Subject: outdoor meter socket with built-in test switch

We are an electricity utility. Our larger commercial customers are metered through current transformers (CTs), on three-phase four-wire services. We need a steel wall enclosure with a ringless socket for a 13-blade plug-in meter and a ten-pole test switch, whose neutral pole is never opened. We buy 4,000 a year and aim at a works cost of US$190, with tooling repaid within three years.

The circuits are 600 V AC, 60 Hz, 20 A continuous. Live parts need 9.5 mm through air and 12.7 mm over surfaces, between phases and to earthed steel.

The meter follows ANSI C12.10. Six current blades, 19 x 2.4 mm, stand in two rows 73 mm apart, at 36.5 and 11.5 mm left and 36.5 mm right of centre. Seven small blades stand between them at 15.9 mm pitch. The glass measures up to 163 mm. Fitters push with up to 445 N.

Testers must reach the switch without disturbing the meter or the cover round it. Opening any switch pole must never open a CT's circuit, and they must be able to put an ammeter into it. We also need to close and seal the box with the meter out and the other nine poles open. One padlock with a 3/8 inch shackle, or one wire seal, must secure everything.

The box hangs outdoors in rain (Type 3R) on four M6 fixings, 240 mm apart across and 440 mm up. It has a space 600 high, 350 wide and 140 mm deep, without meter and padlock. One fitter lifts it, so keep it under 12 kg. Conduits are 1/2 to 1-1/4 inch trade size. Our top hubs use four M5 screws on a 66 mm square. Incoming CT and voltage wires end in M5 ring lugs.

---

## Two users, one live loop

The box serves a fitter who plugs in meters and a tester who works on live circuits. The tester sets the hardest rule: a CT whose circuit opens drives its voltage up dangerously, so safety can't depend on remembering a sequence.

At 20 A continuous I allow 4 A/mm², so every permanent path for CT current needs at least 5 mm². A 10 AWG wire has 5.3 mm² and runs at 3.8 A/mm². The mechanical case is the 445 N push on the meter, about 220 N on each side of its support.

## The switch goes under the meter

Side by side, the socket block's feet (190 mm) and the switch base's feet (232 mm) need 422 mm, and only 350 is available. Stacked, they fit a box 508 mm high and 308 wide.

One large cover would be cheaper, but every test would then disturb the meter's cover. I use two. The upper cover's screws sit on a bracket behind the lower cover, so one latch on the lower cover secures both.

Screws on top of the hub plate could be undone without touching that latch. So the plate has none: two studs welded under it reach down through the hub's hole and a 3 mm bar below the cap, and their nuts are inside the box. With a single stud, the plate could be unscrewed by turning it from outside.

The meter sets the depth. From the back wall's inside there are 28 mm to the socket's mounting face, 73 to the front edges of two steel guides, and 12 for the meter's rim behind the cover's ring. The 28 mm is useful: the block stands on a hat-shaped bridge, and the upper row's current wires run through the tunnel behind it.

With the meter out, its opening would let a hand reach down to the open voltage knives, still live from the incoming side. A blank of glass-filled polyester takes the meter's place. Its skirt stands on the guides and its 173 mm brim lies behind the ring's 167 mm opening, so the same latch secures it. Its face leaves only 0.4 mm all round in that opening, whose edge keeps the blank from sliding aside. The fitter steadies it with a hand through the opening while hanging the cover.

## Gripping a 2.4 mm blade

Each current jaw is a fork of 0.8 mm phosphor bronze with a 0.8 mm gap. A centred blade moves each leaf 0.8 mm; one that sits 0.5 off centre moves one leaf 1.3 mm. With an effective length of 20 mm, the stress is 3·E·t·d/(2L²) = 3 x 110,000 x 0.8 x 1.3/(2 x 400) = 430 MPa, under the 550 MPa yield.

A thicker leaf would press harder without help, but its stress rises in step with its thickness and eats up that margin. So the leaf stays thin, and a 0.5 mm stainless spring presses it from outside.

The small jaws' throats lie 2.5 mm deeper than the current jaws'. The rows therefore open one after the other, which lowers the peak push.

## Shorting before breaking

Separate shorting links would meet the rule only if the tester fitted them first. Instead, the current-in knife of each CT carries a lobe of 15 mm radius behind its pivot. As the knife opens, the lobe turns onto a spring fixed to the CT's return pole. It touches at about 18 degrees. The knife's toe, 17 mm deep, leaves its clip at about 33 degrees. For those 15 degrees both paths are closed.

The return pole has a plain knife. Under it, two bronze leaves are meant to press together and bridge the pole, so that opening this knife doesn't open the loop either. A two-faced probe parts the leaves and puts an ammeter between them.

The knives are 2 mm copper. Their 10 mm bar has 20 mm², or 1 A/mm². A half-sheared peg stops each knife against its hinge post when shut and at 90 degrees. Open, the nylon handles end 1 mm behind the lower cover and the bare blades 11 mm behind it, so as drawn the lower cover closes with all nine knives open. The neutral pole has a fixed copper bar instead.

## Keeping phases apart in a small block

Block, carrier and switch base are glass-filled polyester (BMC), which takes heat and doesn't creep like a thermoplastic under screws. Even so, the links' screws clamp brass sleeves that stand 0.1 mm proud of the deck, so the plastic carries none of that clamping force.

Copper straps lead from the current jaws to aluminium wire lugs. Flat brass links behind the deck lead from the small jaws to seven side terminals. Ribs separate the links. Barriers stand between the switch poles, except between the two poles of one CT, which differ by only a few volts and are crossed by the shorting spring. The incoming ring lugs go on M5 studs.

## Shedding rain without sealing the covers

Type 3R asks for rain protection, not for a sealed box, so I spend no gasket on the covers. The upper cover's top edge stands in a channel that is closed above: 4 mm behind the cap's lip and 15.5 mm in front of a baffle. The lower cover's top edge laps 12 mm behind a band on the upper cover. The bottom corners are open and drain. Only the hub plate has a foam gasket.

## What 4,000 a year pays for

A drawn body would need a large press tool. I punch the body, cap, bottom, bridges and lower cover on a turret and bend them on a brake; all but the lower cover are spot welded together. This asks for one brake radius in the 1.5 mm parts, open corners, and holes clear of bends or drilled afterwards. The upper cover does get press tools, because a brake can't form its round ring.

Contacts run to 24,000 current jaws a year and justify strip tools and a multi-slide, with bend radii of two thicknesses in the bronze. Knives and links are flat blanks. Lugs are sawn from extrusions, then drilled and tapped. The polyester parts are compression moulded with 1 degree draft and cored from behind. Handles are injection moulded over the knives.

Screws, studs, nuts, weld nuts, rivets, washers and sleeves are bought, nearly all in standard sizes.

## Putting it together

1. Weld bridges, bottom, rail and cap into the body, the bracket to the upper cover and two studs to the hub plate; powder coat with threads and earth seats masked. Then rivet on the earth spring and fit the hub plate with its gasket, bar and nuts.
2. Build the socket: springs, jaws, straps and lugs, then sleeves, terminals, links, small jaws and carrier.
3. Rivet the knives into their posts and build the switch.
4. Screw both units in from the front, fit the guides and ground lugs, and wire up.
5. Set the blank on the guides, fit the upper cover over it, then the lower cover with its latch.

## Check against the request

- **Space:** met. 527 mm high with the latch shut (544 as it swings), 308 wide, 121 deep, against 600, 350 and 140.
- **Mass:** met, about 9.9 of 12 kg. Some 0.58 m² of 1.5 mm sheet weighs 6.8 kg; the thicker bridge, mouldings, contacts and wire make up the rest. Sheet of 2.5 mm would add 4.5 kg and break the limit.
- **20 A continuous:** the wire runs at 3.8 A/mm²; temperature rise is to be tested.
- **Spacing to earthed steel:** 9.8 mm through air at the tightest place, from side terminal to meter guide. Play in the screw holes of guide and block, 0.25 mm each, can cut that to 9.3, under the 9.5 asked, so the guide's stem must be narrowed; surface paths are to be tested.
- **Spacing between phases:** missed. From a current strap to a pulse terminal the surface path is 10 to 11 mm, not 12.7. Straight gaps there and between small jaws are also under 9.5 mm, with moulded walls between. This is the price of the compact block. Before release, the walls there must grow until the ways round them reach 12.7 mm over surfaces and 9.5 through air, and then pass a voltage test; whether the block must widen for this is to be worked out.
- **Meter fit:** jaws match the blades, and the 167 mm opening leaves 2 mm round the glass. The 12 mm rim space is to be tried on sample meters.
- **445 N push:** to be tested, once the bending stress in the moulding's deck and feet, not shown yet, is worked out.
- **Testing with the meter's cover on:** met; only the lower cover comes off.
- **CT loop never opened by a switch pole, and ammeter access:** met by geometry for the current-in knives. For the return knives it isn't shown: their leaves are drawn just touching, and the preload has yet to be worked out. Contact on worn springs is to be tested. Pulling the meter with the knives shut still opens the loops; the utility must say whether a warning label will do or the socket needs shorting contacts.
- **Closing with the meter out and nine poles open:** met only as drawn, with 1 mm between the lower cover and the handles, or 0.5 with the cover pushed home. The depth tolerances must be added up; if they exceed that, the handles must be shortened. The blank closes the meter opening; its strength against a blow is to be tested.
- **One padlock or seal:** met for both covers, the blank and the hub plate, with a 10 mm hole and a seal slot; missed for a top hub fitted in the plate's place, whose four screws can be reached from outside. Before release, the hubs must get M5 fastenings that can be undone only from inside the box, with their holes sealed against rain. Which kind depends on whether the hubs' own holes are tapped or plain, and the utility has to tell us that.
- **Rain:** to be tested.
- **Wall fixings, hub, conduits and ring lugs:** met, with 7 mm holes 240 x 440 mm apart, M5 rivet nuts on a 66 mm square, 22.2 to 44 mm knockouts and M5 studs.
- **Cost:** not costed. The US$190 and the three-year tooling payback need priced parts, labour and tools before release. Turret-punched sheet, covers without gaskets and standard hardware serve it.

Three changes due before release aren't in the model yet: it still has the short walls between phases, the wide guide stems, and nuts for a top hub's screws that can be undone from outside.

Two more trade-offs remain. No spring returns an open knife; friction holds it. There is also no arc chute: current circuits are shorted first, and voltage knives should break only milliamps.

design.py (build123d, millimetres) builds the pieces and their assembly, and ends with product, the parts list, where each made piece names the folder of its shop programs. Its other words: bodies: what moves as one, the first standing still; joins: how the copies of a body hold; joints: a tree, each at 0 in the pose drawn; after: joints that move first; holds_by: the pair that keeps a setting, or hand, or load; stops: copies that meet at the end of a range; order: each copy with the way it comes from, and how far; show: about six seconds of the product at work; stands: false if it is held, hung or bolted down; mounted: what a wall, door or bench holds; set: formed after fitting; comes_out: pulls right out; bends: pressed aside as the other moves; yearly: how many are made in a year; spec: the ratings, loads, sizes and flows of such a product; turn: leaves its place by turning; tools: tool points with their payload; harnesses: wires and cables with their ends, holds and runs, cut to length. Part 1 of 2:

FILE: design.py
"""Instrument-rated ringless meter socket: 13 jaws, 20 A, 600 V, with a ten-pole test switch."""
from collections import namedtuple
from math import cos, radians, sin, tan

from build123d import *


# Enclosure. Depths (y) count back from the covers' face.
HEIGHT, WIDTH, BACK = 508, 305, 108
T, R = 1.5, 1.5  # 16 gauge sheet, inner bend radius
FLANGE = 16
MOUTH, JOGGLE = 298, (2, 26, 34)  # the sides step in under the covers
SILL, FLOOR = 1.5, 6  # undersides of the lower cover and of the bottom wall
CAP_FRONT, CAP_LIP, CAP_SIDE = -2.3, 10, 13
BAFFLE_H = 20  # hangs from the roof and laps the upper cover by 15.5
BOTTOM_FRONT = 7.5
WALL_X, WALL_Z, WALL_HOLE = 120, (40, 480), 7
BOSS_D, BOSS_H = 12, 3.2
KO_Z, KO_SIDE_Z, KO_Y, KO_H = 42, 46, 70, 0.8  # conduit knockouts, NEMA 250 trade sizes 1/2 to 1-1/4
KO_BACK, KO_SIDE, KO_BOTTOM = 28.2, 34.9, {-115: 34.9, -40: 44, 40: 44, 115: 22.2}
HUB, HUB_Y, HUB_SCREWS, HUB_HOLE = 84, 62, 66, 44
HUB_RIM, HUB_CROWN, HUB_H = 52, 58, 2
HUB_BAR, HUB_STUD_X, BOLT_HEAD = (76, 16, 3), 14, 3.5  # the plate is clamped from inside; its two studs keep it from being turned off
GASKET, HUB_GAP = (82, 57, 1.5), 1  # the rivet nuts' heads stop the plate when the foam is squeezed by a third
CLEAR_M3, CLEAR_M4, CLEAR_M5, WELD_NUT_HOLE, RIVET_NUT_D = 3.4, 4.5, 5.5, 6, 7
COAT_ROOM = 0.2  # in holes that are riveted after coating
WASHER_M3, WASHER_M4, WASHER_M5, WAVE_T, WAVE_GAP = 0.6, 1, 1.2, 0.5, 0.7  # conical and wave washers are drawn flat

# Covers and latch
COVER_W, UPPER_TOP, LOWER_TOP = 303, 502, 257  # the upper cover is swung out over the meter's glass, then lowered from behind the lip
BAND_Z, BAND_STEP = (245, 265.3, 267.7), 2.7
METER_Z, OPENING, RING_TOP, RING_FOOT, RING_H = 381, 167, 180, 191, 8
RIM_ROOM = 12  # ringless: the rim of an ANSI C12.10 meter is trapped between the guides and the ring
BLANK = (166.2, 173, 158)  # face, brim and hollow of the blank that takes the meter's place; the opening's edge centres the face
WELD_X, WELD_Z, WELD_D, WELD_DEEP = (-131, -51, 51, 131), 280, 7, 0.4  # the spot welds' marks are struck in the press
DIMPLE_X, DIMPLE_Z, DIMPLE_D, DIMPLE_H = 120, 278, 4.5, 0.5
BRACKET_W, BRACKET_Z = 280, (224, 247, 267, 287)
TAB_X, TAB_Z, TAB_W, TAB_L = 95, 223, 12, 7  # the bracket stands on the rail's tabs until it is screwed
RAIL_Y, RAIL_Z, RAIL_H, RAIL_SCREW_X = 10, 231, 24, 125
HASP_T, HASP_W, HASP_OUT, HASP_IN, HASP_SLOT = 2, 32, 7, 32, (19, 4)
EARTH_X, EARTH_W, EARTH_HUMP, EARTH_KNEE, EARTH_RIVETS = -77, 12, 9, 32, (37, 45)
PIVOT_X, PIVOT_Z, PIVOT_D, SHOULDER_D, LATCH_POSE = 31.4, 8, 4, 5, 30
LATCH_BOSS, LATCH_NOSE, LATCH_TOP, LATCH_TAB = 8, 7.8, 20.5, 10
PADLOCK, SEAL_SLOT = 10, (8.2, 2.2)

# Socket. Heights (h) count forward from its bridge.
SOCKET_BRIDGE, BRIDGE_T, PILOT_X = (202, 112), 2, 111  # two pegs on the back place the bridge for welding
DRAFT, WALL, FOOT_H = 1, 3, 5.5
BLOCK_W, BLOCK_H, WAIST_W, WAIST_H = 150, 111, 92, 94
UNDER, DECK, SEAT, RECESS = 18, 22, 27, 1
BLOCK_SCREWS, GUIDE_SCREWS = (176, 80), (178, 16)
JAW_ROW, JAW_W, COLUMNS = 36.5, 19, (-36.5, -11.5, 11.5, 36.5)  # ANSI C12.10 blades 19 x 2.4, 73 apart
JAWS = [(x, side) for side in (1, -1) for x in COLUMNS if x != COLUMNS[2]]
BARRIER_X, BARRIER_END, BARRIER_LOW, FENCE_X, FENCE_END = 24, 73.5, 40, 48.5, 79
PAD_D, PAD_DEEP = 3.5, 0.3
SMALL_PITCH, SMALL_W, SMALL_FOOT = 15.9, 9, 11
SMALLS = [(n * SMALL_PITCH, 1 if n % 2 else -1) for n in range(-3, 4)]
SIDE_X, SIDE_IN, SIDE_OUT = 58, 27, 47
SIDES = [(side, v) for side in (-1, 1) for v in (SIDE_IN, -SIDE_IN, SIDE_OUT, -SIDE_OUT) if (side, v) != (-1, -SIDE_OUT)]
STRAP_T, STRAP_RISER, STRAP_DROP, STRAP_REACH = 2.5, 16, 13, 23
CHEEK_T, SADDLE_RIB = 4.8, 2.8
TONGUE_W, SHOULDER, JAW_HOLE, HEAD_POCKET, SEAT_T = 6.6, 10, 4.2, 10, 4
LINK_T, LINK_W, LINK_PAD = 2.5, 4, 9  # the links and their ways behind the block
SLEEVE, PROUD = (7, 4.3, DECK - RECESS - UNDER), 0.1  # brass, longer than the deck is thick: the links' screws clamp metal only
SHORT_WAY = [(3 * SMALL_PITCH, SMALL_FOOT), (SIDE_X, SIDE_IN)]
BENT_WAY = [(2 * SMALL_PITCH, SMALL_FOOT)] + SHORT_WAY
PULSE_WAY = [(SMALL_PITCH, SMALL_FOOT), (SMALL_PITCH, 23), (42, 23), (FENCE_X, JAW_ROW), (SIDE_X, SIDE_OUT)]
CENTRE_WAY = [(0, SMALL_FOOT)] + PULSE_WAY[1:]
CARRIER_W, CARRIER_H, CARRIER_TOP = 116, 37, 34
POCKET_FLOOR, CARRIER_ROOF, RIB_H = 16, 9, 12
WING_X, WELL_D, WELL_FLOOR = 65, 14, 8
GUIDE_X, GUIDE_KNEE, GUIDE_WING, GUIDE_ANGLE = 79.5, 18, 24, 25
GUIDE_T, GUIDE_H, GUIDE_BAND, GUIDE_STEM = 2, 73, 14, 27  # the meter sits on their edges; its blades may reach 35 behind them
SOCKET_Y = T - RING_H + RIM_ROOM + GUIDE_H

# Test switch, ANSI C12.9 kind
SWITCH_Y, SWITCH_Z, SWITCH_BRIDGE, BRIDGE_Z = 95, 128, (256, 178), 147
BASE_W, BASE_H, BASE_UNDER, BED, BASE_SCREWS = 204, 99, 14, 19, (218, 60)
POLE_PITCH, STUD_V, POST_V, POLE_W, CHANNEL = 20, 40, 17, 10, 0.5
POLES = [(n - 4.5) * POLE_PITCH for n in range(10)]  # volts, current in, current out for A, B, C; neutral
SHORTING, RETURNS = POLES[1:9:3], POLES[2:9:3]
PLAIN = [x for x in POLES[:9] if x not in SHORTING]
KNIFE_T, KNIFE_H, PEG_D, PEG_H, TOE = 2, 26, 4, 1, 11
LOBE, LONG_TOE = 15, 17  # a shorting knife's toe stays in its clip until the lobe is fully on the spring
BLADE = 37.5  # from the pivot; open, its live end stays 10 behind the handle, which holds the cover off
RIVET_D, RIVET_HOLE = 3, 3.1
PEG = (POLE_W + PEG_D) / 2  # the peg meets the post's edge, shut and open
WIPE_R, WIPE_W = 12, 9
NUT_H, RING_T = 4.7, 1
TIE_X, TIE_Z, TIE = (-70, -15, 60), 218, (22, 5, 4)
GROUND_X, GROUND_Z = (-109, 109), 203  # one lug for the equipment earth, one for the CT returns or the neutral bond

# Contact leaves: thickness, gap at the throat, its height, lean below it, flare above it, length of the flare and of the lip beyond
Leaf = namedtuple("Leaf", "t gap throat lean flare tip lip", defaults=[0])
JAW = Leaf(0.8, 0.8, 21, 13, 12, 4, 3)
SMALL = Leaf(1.2, 0.6, 25, 11, 15, 3.5, 3)  # its throat lies deeper, so that the rows open one after the other
CLIP = Leaf(1.5, KNIFE_T, 27, 12, 25, 5)
POST = Leaf(1.5, KNIFE_T, 17, 24, 0, 17.5, 3.5)
JACK = Leaf(0.8, 0, 17, 10, 25, 4)
WIPER = Leaf(0.8, -0.4, 16, 27, 20, 6.5)  # reaches past the knife's middle, into the lobe's way; a shallow flare lets the lobe push it aside
LIP_ANGLE = 40
SPRING_T, SPRING_LEG, SPRING_FLARE, SPRING_TIP, SPRING_LIP = 0.5, 18, 13, 10, 2

# Screw lugs: length, width, height, wire hole and its height, set screw, tang length, fixing screw
Lug = namedtuple("Lug", "length width height wire at screw tang fixing")
CURRENT_LUG = Lug(11.5, 14, 22, 5.5, 13.5, 8, 0, 4)
SIDE_LUG = Lug(9.5, 10.5, 16, 4, 7.5, 6, 11.5, 4)
GROUND_LUG = Lug(12, 14, 18, 5.5, 8.5, 8, 14, 5)
TANG_T, HEEL = 5, 2.2  # without a tang, the lug's back lies against the strap's step, and its heel is bevelled to clear the bend
WIRE_SEAT, RUN_OUT = 0.25, 2  # the tap drill ends flat above the wire hole's floor; the screw's dog point reaches down to it
BLIND_THREAD, BLIND_HOLE = 7.6, 8.8  # a fixing hole under the wire's seat leaves it whole
PITCH = {4: 0.7, 5: 0.8, 6: 1, 8: 1.25}
TAP_DRILL = {3: 2.5, 4: 3.3, 6: 5, 8: 6.8}

UP, DOWN = (Align.CENTER, Align.CENTER, Align.MIN), (Align.CENTER, Align.CENTER, Align.MAX)
CUT = Mode.SUBTRACT


def corners(w, h):
    return [(i * w / 2, j * h / 2) for i in (-1, 1) for j in (-1, 1)]


def toward(point, length, angle):
    return point[0] + length * cos(radians(angle)), point[1] + length * sin(radians(angle))


def both_sides(points):
    return [(-x, z) for x, z in points[::-1]] + points


def strip(points, width, t=T, r=R):
    """Sheet bent along a centre line in XZ, centred on y."""
    with BuildPart() as sheet:
        with BuildSketch(Plane.XZ):
            with BuildLine():
                FilletPolyline(*points, radius=r + t / 2)
            trace(line_width=t)
        extrude(amount=width / 2, both=True)
    return sheet.part


def flange(at, facing, length, height=FLANGE):
    """An edge folded up from a plate on z = 0; `at` lies under its outer face."""
    return Pos(*at) * Rot(Z=facing) * strip([(-R - T - 0.5, T / 2), (-T / 2, T / 2), (-T / 2, height)], length)


def pin(places, d, low, high, mode=CUT):
    with Locations([(x, y, low) for x, y in places]):
        Cylinder(d / 2, high - low, align=UP, mode=mode)


def drafted(places, w, h, start, end, r=0.6, mode=Mode.ADD):
    """Moulded ribs, pads or pockets that narrow from start to end; round if r is half the width."""
    with BuildPart(mode=Mode.PRIVATE) as form:
        with BuildSketch(Plane.XY.offset(start)):
            Circle(r) if r == w / 2 else RectangleRounded(w, h, r) if r else Rectangle(w, h)
        extrude(amount=end - start, taper=DRAFT)
    with Locations(places):
        add(form.part, mode=mode)


def emboss(places, d, h):
    """Bosses pressed down out of a plate on z = 0."""
    for z, mode in ((0, Mode.ADD), (T, CUT)):
        with Locations([(x, y, z) for x, y in places]):
            Cone(d / 2, d / 2 + h, h, align=DOWN, mode=mode)


def half_shear(places, d, h, t=T):
    """Discs pushed up part way through the sheet: knockouts and pegs."""
    pin(places, d, t, t + h, Mode.ADD)
    pin(places, d, 0, h)


def nut_traps(places, flats, roof):
    drafted(places, flats + 6, flats + 6, roof, roof - 3, flats / 2 + 3)
    with BuildSketch(Plane.XY.offset(roof), mode=Mode.PRIVATE) as traps:
        with Locations(places):
            RegularPolygon(flats / 2 + 0.15, 6, major_radius=False)
    extrude(traps.sketch, -3, mode=CUT)


# ---- Enclosure ----
WALL_HOLES = [(x, z) for x in (-WALL_X, WALL_X) for z in WALL_Z]
HUB_HOLES = [(x, y + HUB_Y) for x, y in corners(HUB_SCREWS, HUB_SCREWS)]
RAIL_HOLES = [(-RAIL_SCREW_X, 0), (RAIL_SCREW_X, 0)]
EARTH_HOLES = [(EARTH_X, y) for y in EARTH_RIVETS]
SOCKET_HOLES = corners(*BLOCK_SCREWS) + corners(*GUIDE_SCREWS)
SWITCH_HOLES = [(x, v + SWITCH_Z - BRIDGE_Z) for x, v in corners(*BASE_SCREWS)] + [(x, GROUND_Z - BRIDGE_Z) for x in GROUND_X]
PILOTS = [(-PILOT_X, METER_Z), (PILOT_X, METER_Z)]
GROUND_PEGS = [(x + s * (GROUND_LUG.width + PEG_D + 0.5) / 2, GROUND_Z - GROUND_LUG.tang - BRIDGE_Z) for x in GROUND_X for s in (-1, 1)]


def make_body():
    side, mouth, top = (WIDTH - T) / 2, (MOUTH - T) / 2, HEIGHT - T - R
    edge, step_in, step_out = (BACK - y for y in JOGGLE)
    shell = strip(both_sides([(side, T / 2), (side, step_out), (mouth, step_in), (mouth, edge)]), top - FLOOR)
    with BuildPart() as body:
        add(Pos(0, (top + FLOOR) / 2) * shell)
        emboss(WALL_HOLES + [(0, WALL_Z[1])], BOSS_D, BOSS_H)
        pin(WALL_HOLES, WALL_HOLE, -BOSS_H, 0)
        half_shear([(0, KO_Z)], KO_BACK, KO_H)
        half_shear(PILOTS, PEG_D, KO_H)
        with Locations([Pos(s * WIDTH / 2, KO_SIDE_Z, BACK - KO_Y) * Rot(Y=-90 * s) for s in (-1, 1)]):
            half_shear([(0, 0)], KO_SIDE, KO_H)
    return body.part


def make_cap():
    half, rear, bend = WIDTH / 2 + T, BACK + T, R + T
    middle, long, deep = (CAP_FRONT + rear) / 2, 2 * (half - bend), rear - CAP_FRONT - 2 * bend
    with BuildPart() as cap:
        with Locations((0, middle)):
            Box(long, deep, T, align=UP)
        add([flange((half, middle), 0, deep, CAP_SIDE), flange((-half, middle), 180, deep, CAP_SIDE),
             flange((0, rear), 90, long), flange((0, CAP_FRONT), -90, long, CAP_LIP)])
        for y, high in ((CAP_FRONT + T / 2, CAP_LIP), (rear - T / 2, FLANGE)):  # ears overlap the corners
            with Locations((0, y, bend)):
                Box(2 * half, T, high - bend, align=UP)
        emboss([(0, HUB_Y)], HUB_RIM, HUB_H)
        pin([(0, HUB_Y)], HUB_HOLE, -HUB_H, T)
        pin(HUB_HOLES, RIVET_NUT_D + COAT_ROOM, 0, T)
    return cap.part


def make_rain_baffle():
    """With the cap's lip it forms a channel, shut above, for the upper cover's top edge."""
    return strip([(FLANGE, T / 2), (T / 2, T / 2), (T / 2, BAFFLE_H)], MOUTH - 3 * T)


def make_hub_plate():
    with BuildPart() as plate:
        with BuildSketch():
            RectangleRounded(HUB, HUB, 8)
        extrude(amount=T)
        emboss([(0, 0)], HUB_CROWN, HUB_H)
    return plate.part


def ring(outside, bore, thick):
    with BuildPart() as disc:
        Cylinder(outside / 2, thick, align=UP)
        Hole(bore / 2)
    return disc.part


def make_hub_gasket():
    return ring(*GASKET)


def make_hub_bar():
    """Lies under the cap, across the hub's hole, where only an open box gives access."""
    long, wide, thick = HUB_BAR
    with BuildPart() as bar:
        Box(long, wide, thick, align=UP)
        pin([(-HUB_STUD_X, 0), (HUB_STUD_X, 0)], CLEAR_M5, 0, thick)
    return bar.part


def make_bottom():
    half, rear, bend = WIDTH / 2 - T, BACK - T, R + T
    long, narrow, short = 2 * (half - bend), MOUTH - 3 * T, rear - bend - JOGGLE[2] - T
    with BuildPart() as bottom:
        with Locations((0, (BOTTOM_FRONT + rear) / 2)):
            Box(narrow, rear - BOTTOM_FRONT - 2 * bend, T, align=UP)
        with Locations((0, rear - bend - short / 2)):
            Box(long, short, T, align=UP)
        add([flange((s * half, rear - bend - short / 2), 90 - 90 * s, short) for s in (-1, 1)])
        add([flange((0, rear), 90, long), flange((0, BOTTOM_FRONT), -90, narrow)])  # the open corners drain
        pin(EARTH_HOLES, RIVET_D + COAT_ROOM, 0, T)
        for x, d in KO_BOTTOM.items():
            half_shear([(x, KO_Y)], d, KO_H)
    return bottom.part


def make_hasp():
    with BuildPart() as hasp:
        with BuildSketch():
            with Locations((0, (HASP_IN - HASP_OUT) / 2)):
                RectangleRounded(HASP_W, HASP_IN + HASP_OUT, 4)
            with Locations((0, -T / 2)):
                RectangleRounded(*HASP_SLOT, 1, mode=CUT)
        extrude(amount=HASP_T)
    return hasp.part


def make_earth_spring():
    """Lies under the bottom wall and presses on a bare patch of the lower cover's flange."""
    knee, hump = (EARTH_KNEE, SPRING_T / 2), (EARTH_HUMP, FLOOR - SILL - T - 0.15)  # its rounded hump just meets the flange
    with BuildPart() as spring:
        add(strip([(EARTH_RIVETS[1] + 5, SPRING_T / 2), knee, hump, toward(hump, 7, 220)], EARTH_W, SPRING_T, 4 * SPRING_T))
        pin([(x, 0) for x in EARTH_RIVETS], RIVET_HOLE, 0, SPRING_T)
    return spring.part


def make_rail():
    end = MOUTH / 2 - 1.5 * T
    tab = Rot(Z=90) * strip([(-2 * T, T / 2), (0, T / 2), (0, T / 2 - TAB_L)], TAB_W, r=T / 3)
    with BuildPart() as rail:
        add(strip(both_sides([(end, T / 2), (end, FLANGE)]), RAIL_H))
        pin(RAIL_HOLES, WELD_NUT_HOLE, 0, T)
        with Locations([(x, TAB_Z - RAIL_Z) for x in (-TAB_X, TAB_X)]):
            with Locations((0, (TAB_L - T) / 2)):
                Box(TAB_W, TAB_L + T, T, align=UP, mode=CUT)
            add(tab)
    return rail.part


def hat(size, face_y, holes, t=T):
    """A raised bridge; the underside of its top lies on z = 0."""
    half, foot = size[0] / 2, face_y - BACK + T + 1.5 * t
    with BuildPart() as bridge:
        add(strip(both_sides([(half, t / 2), (half, foot), (half + FLANGE, foot)]), size[1], t, t))
        pin(holes, WELD_NUT_HOLE, 0, t)
    return bridge.part


def make_block_bridge():
    with BuildPart() as bridge:
        add(hat(SOCKET_BRIDGE, SOCKET_Y, SOCKET_HOLES, BRIDGE_T))
        pin([(x, 0) for x, _ in PILOTS], PEG_D + 0.2, -BACK, 0)
    return bridge.part


def make_switch_bridge():
    long, wide, high = TIE
    with BuildPart() as bridge:
        add(hat(SWITCH_BRIDGE, SWITCH_Y, SWITCH_HOLES))
        half_shear(GROUND_PEGS, PEG_D, KO_H)  # keep the ground lugs from turning
        for z, mode in ((T, Mode.ADD), (0, CUT)):  # lanced loops for the cable ties
            with BuildSketch(*[Plane.YZ.offset(x) for x in TIE_X]):
                with Locations((TIE_Z - BRIDGE_Z, z + high / 2)):
                    Trapezoid(long, high, 45)
            extrude(amount=wide / 2, both=True, mode=mode)
    return bridge.part


def cover_form(inset, beyond=0):
    """The solid inside the upper cover's outer face (inset 0) or its inner face (inset T)."""
    low, knee, root = BAND_Z
    lag, ring_lag = inset * tan(radians(24)), inset * tan(radians(21))  # half of the band slope's angle keeps its wall even; the ring's slope comes out a little thinner
    stations = [(low - beyond, BAND_STEP), (knee - lag, BAND_STEP), (root - lag, 0), (UPPER_TOP + beyond, 0)]
    with BuildPart() as form:
        for z, step in stations:
            grow = step - inset
            with BuildSketch(Plane.XZ.offset(-z)):
                with Locations((0, BACK / 2)):
                    RectangleRounded(COVER_W + 2 * grow, BACK + 2 * grow, R + T + grow)
        loft(ruled=True)
        split(bisect_by=Plane.XY.offset(FLANGE + beyond), keep=Keep.BOTTOM)
        with BuildSketch(Plane.XZ.offset(-METER_Z)) as ring:
            top, foot = RING_TOP / 2 - ring_lag, RING_FOOT / 2 - ring_lag
            Polygon((0, inset - RING_H), (top, inset - RING_H), (foot, inset), (foot + 5, inset), (foot + 5, 5), (0, 5), align=None)
            fillet(ring.vertices().sort_by_distance((top, inset - RING_H))[0], 3 * T - inset)
            fillet(ring.vertices().sort_by_distance((foot, inset))[0], 2 * T + inset)
        revolve(axis=Axis((0, METER_Z, 0), (0, 0, 1)))
        pin([(-DIMPLE_X, DIMPLE_Z), (DIMPLE_X, DIMPLE_Z)], DIMPLE_D, 0, inset + DIMPLE_H)
        pin([(x, WELD_Z) for x in WELD_X], WELD_D, 0, WELD_DEEP)
    return form.part


def make_upper_cover():
    with BuildPart() as cover:
        add(cover_form(0))
        add(cover_form(T, beyond=1), mode=CUT)
        pin([(0, METER_Z)], OPENING, -RING_H, T)
    return cover.part


def make_cover_bracket():
    """Lies along the upper cover's lower edge (x is up); it steps back behind the lower cover to the rail's screws."""
    depths = (RAIL_Y - 1.5 * T,) * 2 + (T / 2,) * 2
    with BuildPart() as bracket:
        add(strip(list(zip(BRACKET_Z, depths)), BRACKET_W))
        pin([(DIMPLE_Z, -DIMPLE_X), (DIMPLE_Z, DIMPLE_X)], DIMPLE_D + 0.5, 0, T)
        pin([(RAIL_Z, x) for x, _ in RAIL_HOLES], 6, 0, RAIL_Y)
    return bracket.part


def make_lower_cover():
    half, bend = COVER_W / 2, R + T
    middle, tall = (LOWER_TOP + SILL + bend) / 2, LOWER_TOP - SILL - bend
    with BuildPart() as cover:
        with Locations((0, middle)):
            Box(COVER_W - 2 * bend, tall, T, align=UP)
        add([flange((half, middle), 0, tall), flange((-half, middle), 180, tall), flange((0, SILL), -90, COVER_W - 2 * bend, 12)])
        with Locations((0, SILL)):  # slot through the bend; the cover hangs on the hasp
            Box(HASP_W + 4, 2 * (FLOOR - SILL), 2 * (FLOOR - SILL), mode=CUT)
        pin([(-PIVOT_X, PIVOT_Z)], PIVOT_D + COAT_ROOM, 0, T)
    return cover.part


def make_latch():
    eye, edge, arm = toward((0, 0), PIVOT_X, 178), LATCH_TOP - R - T, FLOOR - PIVOT_Z
    with BuildPart() as latch:
        with BuildSketch() as outline:
            with BuildLine(mode=Mode.PRIVATE) as swing:
                CenterArc((0, 0), PIVOT_X, 178, -23)
            SlotArc(swing.wire(), 2 * LATCH_NOSE)
            Circle(LATCH_BOSS)
            with Locations(Rot(Z=-LATCH_POSE)):
                Polygon((0, -LATCH_BOSS), (0, LATCH_BOSS), (-PIVOT_X, LATCH_BOSS), (-PIVOT_X, arm), (-10.8, arm), (-10.8, -LATCH_BOSS), align=None)
                with Locations((-30.6, arm - 5)):
                    RectangleRounded(*SEAL_SLOT, 0.5, mode=CUT)
            split(bisect_by=Plane.XZ.offset(-edge))
            with Locations(eye):
                Circle(PADLOCK / 2, mode=CUT)
            Circle(SHOULDER_D / 2 + 0.1, mode=CUT)
        extrude(amount=T)
        top = outline.edges().sort_by(Axis.Y)[-1]
        add(flange((top.center().X, LATCH_TOP), 90, top.length, LATCH_TAB))  # finger tab
        fillet(latch.edges().filter_by(Axis.Y).group_by(Axis.Z)[-1], 3)
    return latch.part


# ---- Contacts ----
def leaf_line(leaf):
    """Root, throat, tip and lip of a leaf's centre line; its bends have a radius of two thicknesses."""
    t, gap, throat, lean, flare, tip, lip = leaf
    a, b = radians(lean), radians(flare)
    x = (gap + t) / 2 - 2.5 * t * (tan((a + b) / 2) * sin(a) + cos(a) - 1)
    end = toward((x, throat), tip, 90 - flare)
    return [(x + (throat - t / 2) * tan(a), t / 2), (x, throat), end] + ([toward(end, lip, 90 - LIP_ANGLE)] if lip else [])


def floor_width(leaf):
    return 2 * (leaf_line(leaf)[0][0] - 2.5 * leaf.t * tan(radians(45 + leaf.lean / 2)))


def fork(leaf, width, reach, hole):
    """Two leaves on one floor, with a foot along y to its fixing hole."""
    with BuildPart() as contact:
        add(strip(both_sides(leaf_line(leaf)), width, leaf.t, 2 * leaf.t))
        if reach:
            with BuildSketch():
                Rectangle(floor_width(leaf), reach, align=(Align.CENTER, Align.MIN))
                with Locations((0, width / 2 + 2)):
                    RectangleRounded(width, reach - 2.5, 1, align=(Align.CENTER, Align.MIN))
            extrude(amount=leaf.t)
        pin([(0, reach)], hole, 0, leaf.t)
    return contact.part


def make_current_jaw():
    return fork(JAW, JAW_W, 0, JAW_HOLE)


def make_small_jaw():
    return fork(SMALL, SMALL_W, SMALL_FOOT, CLEAR_M4)


def make_clip(leaf=CLIP):
    with BuildPart() as clip:
        add(fork(leaf, POLE_W, STUD_V - POST_V, CLEAR_M5))
        pin([(0, 0)], 3, 0, leaf.t)  # M3, for the screw from behind the base
    return clip.part


def make_hinge_post():
    with BuildPart() as post:
        add(make_clip(POST))
        pin([(0, WIPE_R)], 3, 0, POST.t)  # M3, for a shorting spring
        with Locations((0, 0, KNIFE_H)):
            Cylinder(RIVET_HOLE / 2, POLE_W, rotation=(0, 90, 0), mode=CUT)
    return post.part


def make_jaw_spring():
    """Hugs the jaw, presses its leaves together and flares out close behind their lips, so that no blade gets between."""
    root = (leaf_line(JAW)[0][0] + (JAW.t + SPRING_T) / 2 * tan(radians(45 + JAW.lean / 2)), SPRING_T / 2)
    knee = toward(root, SPRING_LEG, 90 + JAW.lean)
    tip = toward(knee, SPRING_TIP, 90 - SPRING_FLARE)
    with BuildPart() as spring:
        add(strip(both_sides([root, knee, tip, toward(tip, SPRING_LIP, 90 - LIP_ANGLE)]), JAW_W, SPRING_T, 3 * JAW.t))
        pin([(0, 0)], JAW_HOLE, 0, SPRING_T)
    return spring.part


def make_strap():
    """Its tapped tongue clamps the jaw's floor; its tail steps back onto the block's saddle and carries the lug."""
    high, low, end = STRAP_T / 2, STRAP_T / 2 - STRAP_DROP, STRAP_REACH + CURRENT_LUG.length / 2
    with BuildPart() as strap:
        add(strip([(-JAW_W / 2, high), (STRAP_RISER, high), (STRAP_RISER, low), (end, low)], CURRENT_LUG.width, STRAP_T, 0.8 * STRAP_T))
        with GridLocations(0, CURRENT_LUG.width + TONGUE_W, 1, 2):
            Box(2 * SHOULDER, CURRENT_LUG.width, STRAP_T, align=UP, mode=CUT)
        pin([(0, 0)], 4, 0, STRAP_T)
        pin([(STRAP_REACH, 0)], CLEAR_M4, -STRAP_DROP, 0)
    return strap.part


def make_jack_leaf():
    """The clip or hinge post that is screwed down on its foot clamps it near the root."""
    with BuildPart() as leaf:
        add(strip([(STUD_V + POLE_W / 2, JACK.t / 2)] + leaf_line(JACK), POLE_W, JACK.t, 2 * JACK.t))
        pin([(STUD_V, 0)], CLEAR_M5, 0, JACK.t)
        pin([(POST_V, 0), (POST_V + WIPE_R, 0)], CLEAR_M3, 0, JACK.t)
    return leaf.part


def make_shorting_spring():
    """Fixed on the return pole's foot by the stud and a screw, it reaches into the path of the shorting knife's lobe."""
    reach = STUD_V - POST_V - WIPE_R
    with BuildPart() as spring:
        add(strip([(POLE_PITCH, WIPER.t / 2)] + leaf_line(WIPER), WIPE_W, WIPER.t, 2 * WIPER.t))
        with BuildSketch():
            with Locations((POLE_PITCH, WIPE_W / 2)):
                RectangleRounded(POLE_W, reach + (WIPE_W + POLE_W) / 2, 1, align=(Align.CENTER, Align.MAX))
        extrude(amount=WIPER.t)
        pin([(POLE_PITCH, -reach)], CLEAR_M5, 0, WIPER.t)
        pin([(POLE_PITCH, 0)], 3.1, 0, WIPER.t)  # close on its screw, which sets the wipe
    return spring.part


def make_neutral_bar():
    with BuildPart() as bar:
        with BuildSketch():
            SlotCenterToCenter(2 * STUD_V, POLE_W, rotation=90)
        extrude(amount=CLIP.t)
        pin([(0, -STUD_V), (0, STUD_V)], CLEAR_M5, 0, CLIP.t)
    return bar.part


def make_knife(toe=TOE, lobe=0):
    reach = 2 * POST_V
    with BuildPart() as knife:
        with BuildSketch() as outline:
            Polygon((0, -5), (reach - 7, -5), (reach - 7, -toe), (BLADE, -toe), (BLADE, 8), (reach + 5, 10),
                    (reach + 5, 20), (reach - 4, 20), (reach - 4, 5), (0, 5), align=None)  # bar, toe and tang
            fillet(outline.vertices().filter_by(lambda v: v.X > 0), 0.9)
            Circle(5)
            SlotCenterPoint((PEG / 2, -PEG / 2), (0, 0), 8)
            if lobe:
                with BuildLine():
                    CenterArc((0, 0), lobe, 90, 90)
                    Polyline((-lobe, 0), (0, 0), (0, lobe))
                make_face()
        extrude(amount=KNIFE_T)
        pin([(0, 0), (reach, 14)], RIVET_HOLE, 0, KNIFE_T)  # pivot, and the key for the handle
        half_shear([(PEG, -PEG)], PEG_D, PEG_H, KNIFE_T)
    return knife.part


def make_shorting_knife():
    return make_knife(LONG_TOE, LOBE)


def make_handle():
    with BuildPart() as handle:
        with BuildSketch(Plane.XY.offset(KNIFE_T / 2)) as outline:
            with Locations((2 * POST_V, 0)):
                Polygon((-18, 6.5), (6.5, 6.5), (6.5, -8), (9, -8), (9, 19.5), (13.5, 19.5), (13.5, 23), (-7, 23), (-7, 9.5), (-18, 9.5),
                        align=None)  # a finger hook, and guards over the blade's end and its back
            fillet(outline.vertices(), 1)
        extrude(amount=KNIFE_T / 2 + WALL, both=True, taper=DRAFT)
        add(make_knife(), mode=CUT)
    return handle.part


def along(way):
    """From a way's start, with y toward its end."""
    return Plane(way[0], x_dir=(Vector(way[-1]) - Vector(way[0])).rotate(Axis.Z, -90)).location


def link(way):
    """A flat strap, tapped for a small jaw's screw, that leads to a side terminal's screw."""
    points = [(along(way).inverse() * Pos(*p)).position for p in way]
    with BuildPart() as strap:
        with BuildSketch():
            for start, end in zip(points, points[1:]):
                SlotCenterPoint((start + end) / 2, end, LINK_W)
            with Locations(points[0], points[-1]):
                Circle(LINK_PAD / 2)
        extrude(amount=LINK_T)
        pin([(0, 0)], 4, 0, LINK_T)
        pin([(0, points[-1].Y)], CLEAR_M4, 0, LINK_T)
    return strap.part


def make_short_link():
    return link(SHORT_WAY)


def make_bent_link():
    return link(BENT_WAY)


def make_pulse_link():
    return link(PULSE_WAY)


def make_centre_link():
    return link(CENTRE_WAY)


def fixing_x(size):
    return -(size.length + size.tang) / 2 if size.tang else 0


def lug_section(size):
    """The extrusion's outline in x and z."""
    half = size.length / 2
    back = [(-half, TANG_T), (-half - size.tang, TANG_T), (-half - size.tang, 0)] if size.tang else [(-half, HEEL), (HEEL - half, 0)]
    return [(half, 0), (half, size.height), (-half, size.height)] + back


def anvil(size):
    """Height of the flat floor under the set screw."""
    return size.at - size.wire / 2 + WIRE_SEAT


def lug(size):
    """The wire enters from +x, under the set screw at the origin."""
    with BuildPart() as body:
        with BuildSketch(Plane.XZ):
            Polygon(*lug_section(size), align=None)
        extrude(amount=size.width / 2, both=True)
        with Locations((0, 0, size.at)):
            Cylinder(size.wire / 2, size.length, rotation=(0, 90, 0), mode=CUT)
        pin([(0, 0)], size.screw, anvil(size) + RUN_OUT, size.height)
        pin([(0, 0)], TAP_DRILL[size.screw], anvil(size), size.height)
        pin([(fixing_x(size), 0)], 4 if size.fixing == 4 else CLEAR_M5, 0, BLIND_THREAD)
        if not size.tang:
            pin([(0, 0)], TAP_DRILL[4], 0, BLIND_HOLE)
    return body.part


def make_current_lug():
    return lug(CURRENT_LUG)


def make_side_terminal():
    return lug(SIDE_LUG)


def make_ground_lug():
    return lug(GROUND_LUG)


# ---- Mouldings and guides ----
SEATS = [(x, v) for x in COLUMNS for v in (-JAW_ROW, JAW_ROW)]
WINGS = [(-WING_X, 0), (WING_X, 0)]
RIBS = [(x + SMALL_PITCH / 2, 0) for x, _ in SMALLS[:-1]]
STUDS = [(x, v) for v in (STUD_V, -STUD_V) for x in POLES]
FORKS = [(x, v) for v in (POST_V, -POST_V) for x in PLAIN + SHORTING]
WIPER_SCREWS = [(x, -POST_V - WIPE_R) for x in RETURNS]
SMALL_FEET = [(x, s * SMALL_FOOT) for x, s in SMALLS]
SLEEVES = SMALL_FEET + [(s * SIDE_X, v) for s, v in SIDES]
TONGUE = SEAT + SPRING_T + JAW.t
SADDLE = TONGUE - STRAP_DROP


def block_hollow(top):
    """The room behind the block's deck."""
    with BuildPart() as room:
        drafted([(0, 0)], WAIST_W + 4 * WALL, WAIST_H - 2 * WALL, 0, top)
        drafted([(s * (BLOCK_W + WAIST_W) / 4, 0) for s in (-1, 1)], (BLOCK_W - WAIST_W) / 2 - 2 * WALL, BLOCK_H - 2 * WALL, 0, top)
    return room.part


def make_block():
    start, wing_x, wing_w = CARRIER_H / 2 + 0.3, (BLOCK_W + WAIST_W) / 4, (BLOCK_W - WAIST_W) / 2
    fence_end, between = BLOCK_H / 2 - 0.5, (SIDE_IN + SIDE_OUT) / 2
    terminals = corners(2 * SIDE_X, 2 * SIDE_IN) + corners(2 * SIDE_X, 2 * SIDE_OUT)
    with BuildPart() as block:
        # barriers between the columns, falling away beside the lugs
        drafted(corners(2 * BARRIER_X, start + BARRIER_END), 6.5, BARRIER_END - start, 0, 54, 1.2)
        with BuildSketch(Plane.YZ):
            Polygon((JAW_ROW, 54), (48, BARRIER_LOW), (BARRIER_END, BARRIER_LOW), (BARRIER_END, 54), align=None)
            mirror(about=Plane.YZ)
        extrude(amount=FENCE_X, both=True, mode=CUT)
        drafted([(0, 0)], 6.5, 2 * BARRIER_END, 0, UNDER + 2, 1.2)
        drafted([(0, s * (start + 20)) for s in (-1, 1)], 3, 40, UNDER, 52, 1)
        # deck, feet and jaw seats
        drafted([(0, 0)], WAIST_W + 4 * WALL, WAIST_H, 0, DECK)
        drafted([(-wing_x, 0), (wing_x, 0)], wing_w, BLOCK_H, 0, DECK, 1)
        drafted(corners(BLOCK_SCREWS[0] - 8, BLOCK_SCREWS[1]), 22, BLOCK_H - BLOCK_SCREWS[1], 0, FOOT_H, 1)
        drafted([(0, s * (JAW_ROW - 2)) for s in (-1, 1)], 2 * FENCE_X, JAW_W + 4, DECK, SEAT + 3)
        drafted(SEATS, 12.6, JAW_W + 10, SEAT + 3, SEAT, mode=CUT)
        # cheeks beside each strap take the wire screw's torque; a saddle under it takes the push
        edge, lug_end = WAIST_H / 2 - 2, JAW_ROW + STRAP_REACH + CURRENT_LUG.length / 2
        for gap, thick, end, top in ((CURRENT_LUG.width, CHEEK_T, fence_end, SEAT + 4), (HEAD_POCKET - 0.4, SADDLE_RIB, lug_end, SADDLE)):
            drafted([(x + k * (gap + thick) / 2, s * (edge + end) / 2) for x, s in JAWS for k in (-1, 1)], thick, end - edge, 0, top)
        # fences, and recesses for the side terminals and the small jaws
        drafted(corners(2 * FENCE_X, start + fence_end), 2.6, fence_end - start, DECK, DECK + 16)
        drafted(corners(FENCE_X + FENCE_END, 2 * between), FENCE_END - FENCE_X, 3.4, 0, DECK + 20, 1)
        for v in (SIDE_IN, SIDE_OUT):
            drafted(corners(2 * SIDE_X + SIDE_LUG.length + 4, 2 * v), SIDE_LUG.length + SIDE_LUG.tang + 5, SIDE_LUG.width + 0.5,
                    DECK, DECK - RECESS - PROUD, mode=CUT)
        drafted([(x, v / 2) for x, v in SMALL_FEET], SMALL_W + 0.5, SMALL_FOOT + SMALL_W + 0.5, DECK, DECK - RECESS - PROUD, mode=CUT)
        pin([(x, v + k) for x, v in SEATS for k in (-7, 7)], PAD_D, SEAT - PAD_DEEP, SEAT)  # ejector pads and cored pits
        pin(corners(2 * BARRIER_X, 2 * BARRIER_END - 8), PAD_D, BARRIER_LOW - PAD_DEEP, BARRIER_LOW)
        drafted([(x, s * (start + 2.2)) for x in COLUMNS for s in (-1, 1)], 4, 4, DECK, DECK - RECESS, 2, CUT)
        # behind: ribs between the links, and wells round the jaw screws
        add(block_hollow(UNDER), mode=CUT)
        for sx, sv in corners(2, 2):
            rib = [Vector(sx * x, sv * v) for x, v in ((BARRIER_X, 0), (BARRIER_X, 18), (45, 18), (54, 36), (73, 36))]
            for a, b in zip(rib, rib[1:]):
                drafted([Plane((a + b) / 2, x_dir=b - a).location], (b - a).length + 2, 2, UNDER, UNDER - 8, 0.8)
        drafted(SEATS, 14, 14, UNDER, UNDER - 8, 7)
        drafted(SEATS, HEAD_POCKET, HEAD_POCKET, UNDER - 8, SEAT - SEAT_T, HEAD_POCKET / 2, CUT)
        nut_traps(WINGS, 7, UNDER)
        pin(SEATS + terminals + WINGS, CLEAR_M4, 0, SEAT)
        pin(SLEEVES, SLEEVE[0] + 0.2, UNDER, DECK)
        pin(corners(*BLOCK_SCREWS), CLEAR_M5, 0, FOOT_H)
        drafted(RIBS, 2.6, CARRIER_H - 6, DECK, DECK + RIB_H)
    return block.part


def carrier_hollow():
    """The block's ribs stand in its grooves, which lengthens the way from jaw to jaw."""
    with BuildPart() as room:
        drafted([(0, 0)], CARRIER_W - 5, CARRIER_H - 5, 0, CARRIER_ROOF)
        drafted(RIBS, 3.2, CARRIER_H - 5.5, CARRIER_ROOF, RIB_H + 1)
    return room.part


def make_carrier():
    pockets = [(x, 0) for x, _ in SMALLS]
    with BuildPart() as carrier:
        drafted([(0, 0)], CARRIER_W, CARRIER_H, 0, CARRIER_TOP, 1.5)
        drafted([(0, 0)], 2 * WING_X + 19, 19, 0, 11, 2)
        add(carrier_hollow(), mode=CUT)
        drafted(pockets, SMALL_PITCH - 1.8, 26, CARRIER_TOP, POCKET_FLOOR, mode=CUT)
        drafted(pockets, SMALL_W + 1, SMALL_W + 1, POCKET_FLOOR, CARRIER_ROOF, mode=CUT)
        pin([(x, v) for x, _ in SMALLS for v in (-9, 9)], 5.5, POCKET_FLOOR - 0.4, POCKET_FLOOR)  # ejector pads
        drafted(WINGS, WELL_D, WELL_D, 11, WELL_FLOOR, WELL_D / 2, CUT)
        pin(WINGS, CLEAR_M4, 0, WELL_FLOOR)
    return carrier.part


def base_hollow(top):
    with BuildPart() as room:
        drafted([(0, 0)], BASE_W - 2 * WALL, BASE_H - 2 * WALL, 0, top, 1)
    return room.part


def channel_floor(x):
    return BED - JACK.t * (x in RETURNS)


def make_switch_base():
    face = BED + CHANNEL
    barriers = [(x - POLE_PITCH / 2, 0) for x in POLES + [POLES[-1] + POLE_PITCH] if x not in RETURNS]
    with BuildPart() as base:
        drafted([(0, 0)], BASE_W + 1, BASE_H, 0, face, 2)
        drafted([(0, 0)], BASE_SCREWS[0] + 14, BASE_SCREWS[1] + 18, 0, FOOT_H, 6)
        add(base_hollow(BASE_UNDER), mode=CUT)
        drafted(barriers, 3.2, BASE_H - 1, face, face + 38, 1.2)
        for x in POLES:  # channels locate the contacts; the studs' spring washers lie under them, out of the current's way
            drafted([(x, 0)], POLE_W + 1, BASE_H + 2, face, channel_floor(x), mode=CUT)
            pin([(x, -STUD_V), (x, STUD_V)], 11.6, channel_floor(x) - WASHER_M5, face)
        nut_traps(STUDS, 8, BASE_UNDER)
        pin(STUDS + corners(*BASE_SCREWS), CLEAR_M5, 0, face)
        pin(FORKS + WIPER_SCREWS, CLEAR_M3, 0, face)
    return base.part


def make_meter_blank():
    """Its skirt stands on the guides, its brim lies behind the ring and its face shows in the opening."""
    face, brim, hollow = BLANK
    with BuildPart() as blank:
        drafted([(0, 0)], brim, brim, RIM_ROOM - WALL, RIM_ROOM, brim / 2)
        drafted([(0, 0)], face, face, RIM_ROOM, RIM_ROOM + WALL, face / 2)
        drafted([(0, 0)], face, face, RIM_ROOM - WALL, 0, face / 2)
        drafted([(0, 0)], hollow, hollow, 0, RIM_ROOM, hollow / 2, CUT)
    return blank.part


def make_meter_guide():
    """The stem lies on z = 0 and runs forward along y; the wings bend up round the meter's base."""
    t = GUIDE_T
    knee, foot = (GUIDE_KNEE, t / 2), GUIDE_X + t / 2 - GUIDE_SCREWS[0] / 2
    with BuildPart() as guide:
        add(Rot(Z=90) * strip([(GUIDE_H, t / 2), (t / 2, t / 2), (t / 2, foot - 7)], GUIDE_STEM, t, t))
        add(Pos(0, GUIDE_H - GUIDE_BAND / 2) * strip(both_sides([knee, toward(knee, GUIDE_WING, GUIDE_ANGLE)]), GUIDE_BAND, t, t))
        with Locations(Plane.XZ):
            pin([(s * GUIDE_SCREWS[1] / 2, foot) for s in (-1, 1)], CLEAR_M5, -t, 0)
    return guide.part


# ---- Standard parts ----
def make_pan_screw(d, length):
    head, high = {3: (5.6, 2.4), 4: (8, 3.1), 5: (9.5, 3.7)}[d]
    with BuildPart() as screw:
        Cylinder(head / 2, high, align=UP)
        fillet(screw.edges().sort_by(Axis.Z)[-1], high / 2)
        Cylinder(d / 2, length, align=DOWN)
        with Locations((0, 0, high)), PolarLocations(0, 2, angular_range=180):
            Box(d, d / 5, high, mode=CUT)
    return screw.part


def make_set_screw(d, length):
    with BuildPart() as screw:
        Cylinder(d / 2, length - d / 2, align=DOWN)
        chamfer(screw.edges().filter_by(GeomType.CIRCLE), 0.6)
        Cylinder({6: 4, 8: 5.5}[d] / 2, length, align=DOWN)  # dog point
        Box(d, d / 6, 3.2, mode=CUT)
    return screw.part


def make_wing_screw():
    with BuildPart() as screw:
        with BuildSketch(Plane.XZ):
            with Locations((0, 5)):
                RectangleRounded(12, 6, 2)
        extrude(amount=0.9, both=True)
        Cone(3.5, 2, 7, align=UP)
        Cylinder(2, 16, align=DOWN)
    return screw.part


def make_nut(d, flats, high, length=0):
    """A nut, or with a length a bolt."""
    with BuildPart() as part:
        with BuildSketch():
            RegularPolygon(flats / 2, 6, major_radius=False)
        extrude(amount=high)
        pin([(0, 0)], d, -length, high, Mode.ADD if length else CUT)
    return part.part


def make_weld_nut():
    with BuildPart() as nut:
        add([ring(15.5, 5, 0.8), make_nut(5, 8, 5)])
    return nut.part


def make_rivet_nut():
    with BuildPart() as nut:
        for d, low, high in ((10, 0, HUB_GAP), (RIVET_NUT_D, -15.5, 0), (9.4, -T - 1.3, -T)):  # head, body and folded collar
            pin([(0, 0)], d, low, high, Mode.ADD)
        pin([(0, 0)], 5.6, -3.5, HUB_GAP)
        pin([(0, 0)], 5, -13.5, 0)
    return nut.part


def make_rivet(grip, dome=2.8, high=1.8):
    with BuildPart() as rivet:
        with Locations((0, 0, high - dome)):
            Sphere(dome)
        split(bisect_by=Plane.XY)
        mirror(about=Plane.XY.offset(-grip / 2))
        pin([(0, 0)], RIVET_D, -grip, 0, Mode.ADD)
    return rivet.part


def make_latch_rivet():
    """Its shoulder is clenched to the cover and leaves the latch and its washer free to turn."""
    shank, shoulder, grip = PIVOT_D / 2, SHOULDER_D / 2, 2 * T + WAVE_GAP
    with BuildPart() as rivet:
        with BuildSketch(Plane.XZ):
            Polygon((1.25, -grip - 1), (2.9, -grip - 1), (2.9, -grip), (shank, -grip), (shank, T - grip), (shoulder, T - grip),
                    (shoulder, 0), (5.8, 0), (5.8, 0.8), (5.2, 1.4), (2.8, 1.4), (2.2, 0.7), (1.25, 0.7), align=None)
        revolve()
    return rivet.part


# ---- Places ----
def front(x, y, z, turn=0):
    """The piece's z points at the viewer."""
    return Pos(x, y, z) * Rot(X=90) * Rot(Z=turn)


def on_socket(x=0, v=0, h=0, turn=0):
    return front(x, SOCKET_Y - h, METER_Z + v, turn)


def on_switch(x=0, v=0, h=0, turn=0):
    return front(x, SWITCH_Y - h, SWITCH_Z + v, turn)


def on_pivot(x):
    """The piece's z runs along a knife's pivot."""
    return Plane((x, SWITCH_Y - BED - KNIFE_H, SWITCH_Z - POST_V), x_dir=(0, 0, 1), z_dir=(1, 0, 0)).location


def stud_seat(x, v):
    """The top of the contact, on which the stud's first nut bears."""
    return BED + (CLIP.t if v > 0 or x == POLES[-1] else POST.t + WIPER.t * (x in RETURNS))


def ring_seat(x, v):
    return stud_seat(x, v) + NUT_H

FLIP = Rot(Y=180)
LUGS = [on_socket(x, s * (JAW_ROW + STRAP_REACH), SADDLE + STRAP_T, 90 * s) for x, s in JAWS]
TERMINALS = [on_socket(s * (SIDE_X - fixing_x(SIDE_LUG)), v, DECK - RECESS, 90 - 90 * s) for s, v in SIDES]
GROUNDS = [front(x, SWITCH_Y, GROUND_Z + fixing_x(GROUND_LUG), -90) for x in GROUND_X]

# The faces on which conical spring washers lie
CONTACT_SEATS = ([on_socket(x, s * JAW_ROW, SEAT - SEAT_T) * FLIP for x, s in JAWS]
                 + [on_socket(x, v, DECK - RECESS + SMALL.t) for x, v in SMALL_FEET])
LINK_SEATS = [on_socket(s * SIDE_X, v, UNDER - LINK_T) * FLIP for s, v in SIDES]
LUG_SEATS = [place * Pos(Z=-STRAP_T) * FLIP for place in LUGS]
POLE_SEATS = [on_switch(x, v, BASE_UNDER) * FLIP for x, v in FORKS] + [on_switch(x, v, stud_seat(x, v)) for x, v in WIPER_SCREWS]
STUD_SEATS = [on_switch(x, v, channel_floor(x) - WASHER_M5) for x, v in STUDS]
RING_SEATS = [on_switch(x, v, ring_seat(x, v) + RING_T * (v > 0)) for x, v in STUDS]
FOOT_SEATS = ([on_socket(x, v, FOOT_H) for x, v in corners(*BLOCK_SCREWS)] + [on_switch(x, v, FOOT_H) for x, v in corners(*BASE_SCREWS)]
              + [front(x, SWITCH_Y - TANG_T, GROUND_Z) for x in GROUND_X])
SHEET_SEATS = [on_socket(x, v, GUIDE_T) for x, v in corners(*GUIDE_SCREWS)] + [front(x, RAIL_Y - T, RAIL_Z) for x, _ in RAIL_HOLES]
HUB_SEATS = [Pos(x, HUB_Y, HEIGHT - T - HUB_BAR[2]) * FLIP for x in (-HUB_STUD_X, HUB_STUD_X)]

if __name__ == "__main__":
    jaw, spring, strap, current_lug = make_current_jaw(), make_jaw_spring(), make_strap(), make_current_lug()
    small_jaw, terminal, guide, ground_lug = make_small_jaw(), make_side_terminal(), make_meter_guide(), make_ground_lug()
    short_link, bent_link, pulse_link = make_short_link(), make_bent_link(), make_pulse_link()
    post, clip, jack_leaf, wiper = make_hinge_post(), make_clip(), make_jack_leaf(), make_shorting_spring()
    knife, shorting_knife, handle = make_knife(), make_shorting_knife(), make_handle()
    screw, short_screw, pole_screw = make_pan_screw(5, 14), make_pan_screw(5, 12), make_pan_screw(3, 8)
    contact_screw, link_screw, lug_screw = make_pan_screw(4, 10), make_pan_screw(4, 12), make_pan_screw(4, 10)
    wire_screw, small_screw, wing_screw = make_set_screw(8, 10), make_set_screw(6, 10), make_wing_screw()
    stud, nut, small_nut = make_nut(5, 8, 3.5, 20), make_nut(5, 8, NUT_H), make_nut(4, 7, 3.2)
    hub_stud = make_nut(5, 8, BOLT_HEAD, 12)
    weld_nut, rivet_nut, sleeve = make_weld_nut(), make_rivet_nut(), ring(*SLEEVE)
    washer, small_washer, pole_washer = ring(11, 5.3, WASHER_M5), ring(9, 4.3, WASHER_M4), ring(7, 3.2, WASHER_M3)
    wave_washer, knife_rivet, earth_rivet = ring(7, 3.2, WAVE_T), make_rivet(5.7), make_rivet(2)
    upper_links = [on_socket(h=UNDER - LINK_T), on_socket(h=UNDER) * FLIP]
    lower_links = [on_socket(h=UNDER, turn=180) * FLIP, on_socket(h=UNDER - LINK_T, turn=180)]
    assembly = Compound(children=[
        front(0, BACK, 0) * make_body(),  # Body-1
        Pos(0, 0, HEIGHT) * FLIP * make_cap(),  # Cap-1
        Pos(0, JOGGLE[0], HEIGHT - T) * Rot(Z=-90) * FLIP * make_rain_baffle(),  # Rain baffle-1
        Pos(0, HUB_Y, HEIGHT) * make_hub_gasket(),  # Hub gasket-1
        Pos(0, HUB_Y, HEIGHT + HUB_GAP + T) * FLIP * make_hub_plate(),  # Hub plate-1
        Pos(0, HUB_Y, HEIGHT - T - HUB_BAR[2]) * make_hub_bar(),  # Hub bar-1
        Pos(0, 0, FLOOR) * make_bottom(),  # Bottom-1
        Pos(0, 0, FLOOR - HASP_T) * make_hasp(),  # Hasp-1
        Pos(EARTH_X, 0, FLOOR) * Rot(Z=-90) * FLIP * make_earth_spring(),  # Earth spring-1
        *[Pos(x, y, FLOOR + T) * earth_rivet for x, y in EARTH_HOLES],  # Earth rivet
        front(0, RAIL_Y, RAIL_Z) * FLIP * make_rail(),  # Rail-1
        on_socket(h=-BRIDGE_T) * make_block_bridge(),  # Block bridge-1
        front(0, SWITCH_Y + T, BRIDGE_Z) * make_switch_bridge(),  # Switch bridge-1
        front(0, 0, 0) * FLIP * make_upper_cover(),  # Upper cover-1
        front(0, T, 0, -90) * FLIP * make_cover_bracket(),  # Cover bracket-1
        front(0, 0, 0) * FLIP * make_lower_cover(),  # Lower cover-1
        front(PIVOT_X, 0, PIVOT_Z) * make_latch(),  # Latch-1
        front(PIVOT_X, -T, PIVOT_Z) * ring(10, 5.3, WAVE_T),  # Latch washer-1
        front(PIVOT_X, -T - WAVE_GAP, PIVOT_Z) * make_latch_rivet(),  # Latch rivet-1
        on_socket() * make_block(),  # Block-1
        on_socket(h=DECK) * make_carrier(),  # Carrier-1
        on_socket(h=GUIDE_H) * make_meter_blank(),  # Meter blank-1
        *[on_socket(s * (GUIDE_X + GUIDE_T / 2), turn=-90 * s) * Rot(X=90) * guide for s in (-1, 1)],  # Meter guide
        *[on_socket(x, s * JAW_ROW, SEAT) * spring for x, s in JAWS],  # Jaw spring
        *[on_socket(x, s * JAW_ROW, SEAT + SPRING_T) * jaw for x, s in JAWS],  # Current jaw
        *[on_socket(x, s * JAW_ROW, TONGUE, 90 * s) * strap for x, s in JAWS],  # Strap
        *[place * current_lug for place in LUGS],  # Current lug
        *[on_socket(x, 0, DECK - RECESS, 90 - 90 * s) * small_jaw for x, s in SMALLS],  # Small jaw
        *[place * terminal for place in TERMINALS],  # Side terminal
        *[place * along(SHORT_WAY) * short_link for place in upper_links],  # Short link
        *[place * along(PULSE_WAY) * pulse_link for place in upper_links],  # Pulse link
        *[place * along(BENT_WAY) * bent_link for place in lower_links],  # Bent link
        lower_links[0] * along(CENTRE_WAY) * make_centre_link(),  # Centre link-1
        on_switch() * make_switch_base(),  # Switch base-1
        *[on_switch(x, -POST_V, BED, 180) * post for x in PLAIN + SHORTING],  # Hinge post
        *[on_switch(x, POST_V, BED) * clip for x in PLAIN + SHORTING],  # Clip
        *[on_pivot(x - KNIFE_T / 2) * knife for x in PLAIN],  # Knife
        *[on_pivot(x - KNIFE_T / 2) * shorting_knife for x in SHORTING],  # Shorting knife
        *[on_pivot(x - KNIFE_T / 2) * handle for x in PLAIN + SHORTING],  # Handle
        *[on_pivot(x + KNIFE_T / 2 + POST.t) * wave_washer for x in PLAIN + SHORTING],  # Wave washer
        *[on_pivot(x + KNIFE_T / 2 + POST.t + WAVE_GAP) * knife_rivet for x in PLAIN + SHORTING],  # Knife rivet
        *[place * pole_washer for place in POLE_SEATS],  # Pole washer
        *[place * Pos(Z=WASHER_M3) * pole_screw for place in POLE_SEATS],  # Pole screw
        *[on_switch(x, 0, channel_floor(x), turn) * jack_leaf for turn in (90, -90) for x in RETURNS],  # Jack leaf
        *[on_switch(x, -POST_V - WIPE_R, BED + POST.t) * wiper for x in SHORTING],  # Shorting spring
        on_switch(POLES[-1], 0, BED) * make_neutral_bar(),  # Neutral bar-1
        *[place * ground_lug for place in GROUNDS],  # Ground lug
        *[on_switch(x, v, BASE_UNDER) * FLIP * stud for x, v in STUDS],  # Stud
        *[place * washer for place in STUD_SEATS + RING_SEATS + FOOT_SEATS + SHEET_SEATS + HUB_SEATS],  # Washer
        *[on_switch(x, v, stud_seat(x, v)) * nut for x, v in STUDS],  # Stud nut
        *[place * Pos(Z=WASHER_M5) * nut for place in RING_SEATS],  # Terminal nut
        *[place * small_washer for place in CONTACT_SEATS + LINK_SEATS + LUG_SEATS],  # Small washer
        *[place * Pos(Z=WASHER_M4) * contact_screw for place in CONTACT_SEATS],  # Contact screw
        *[place * Pos(Z=WASHER_M4) * link_screw for place in LINK_SEATS],  # Link screw
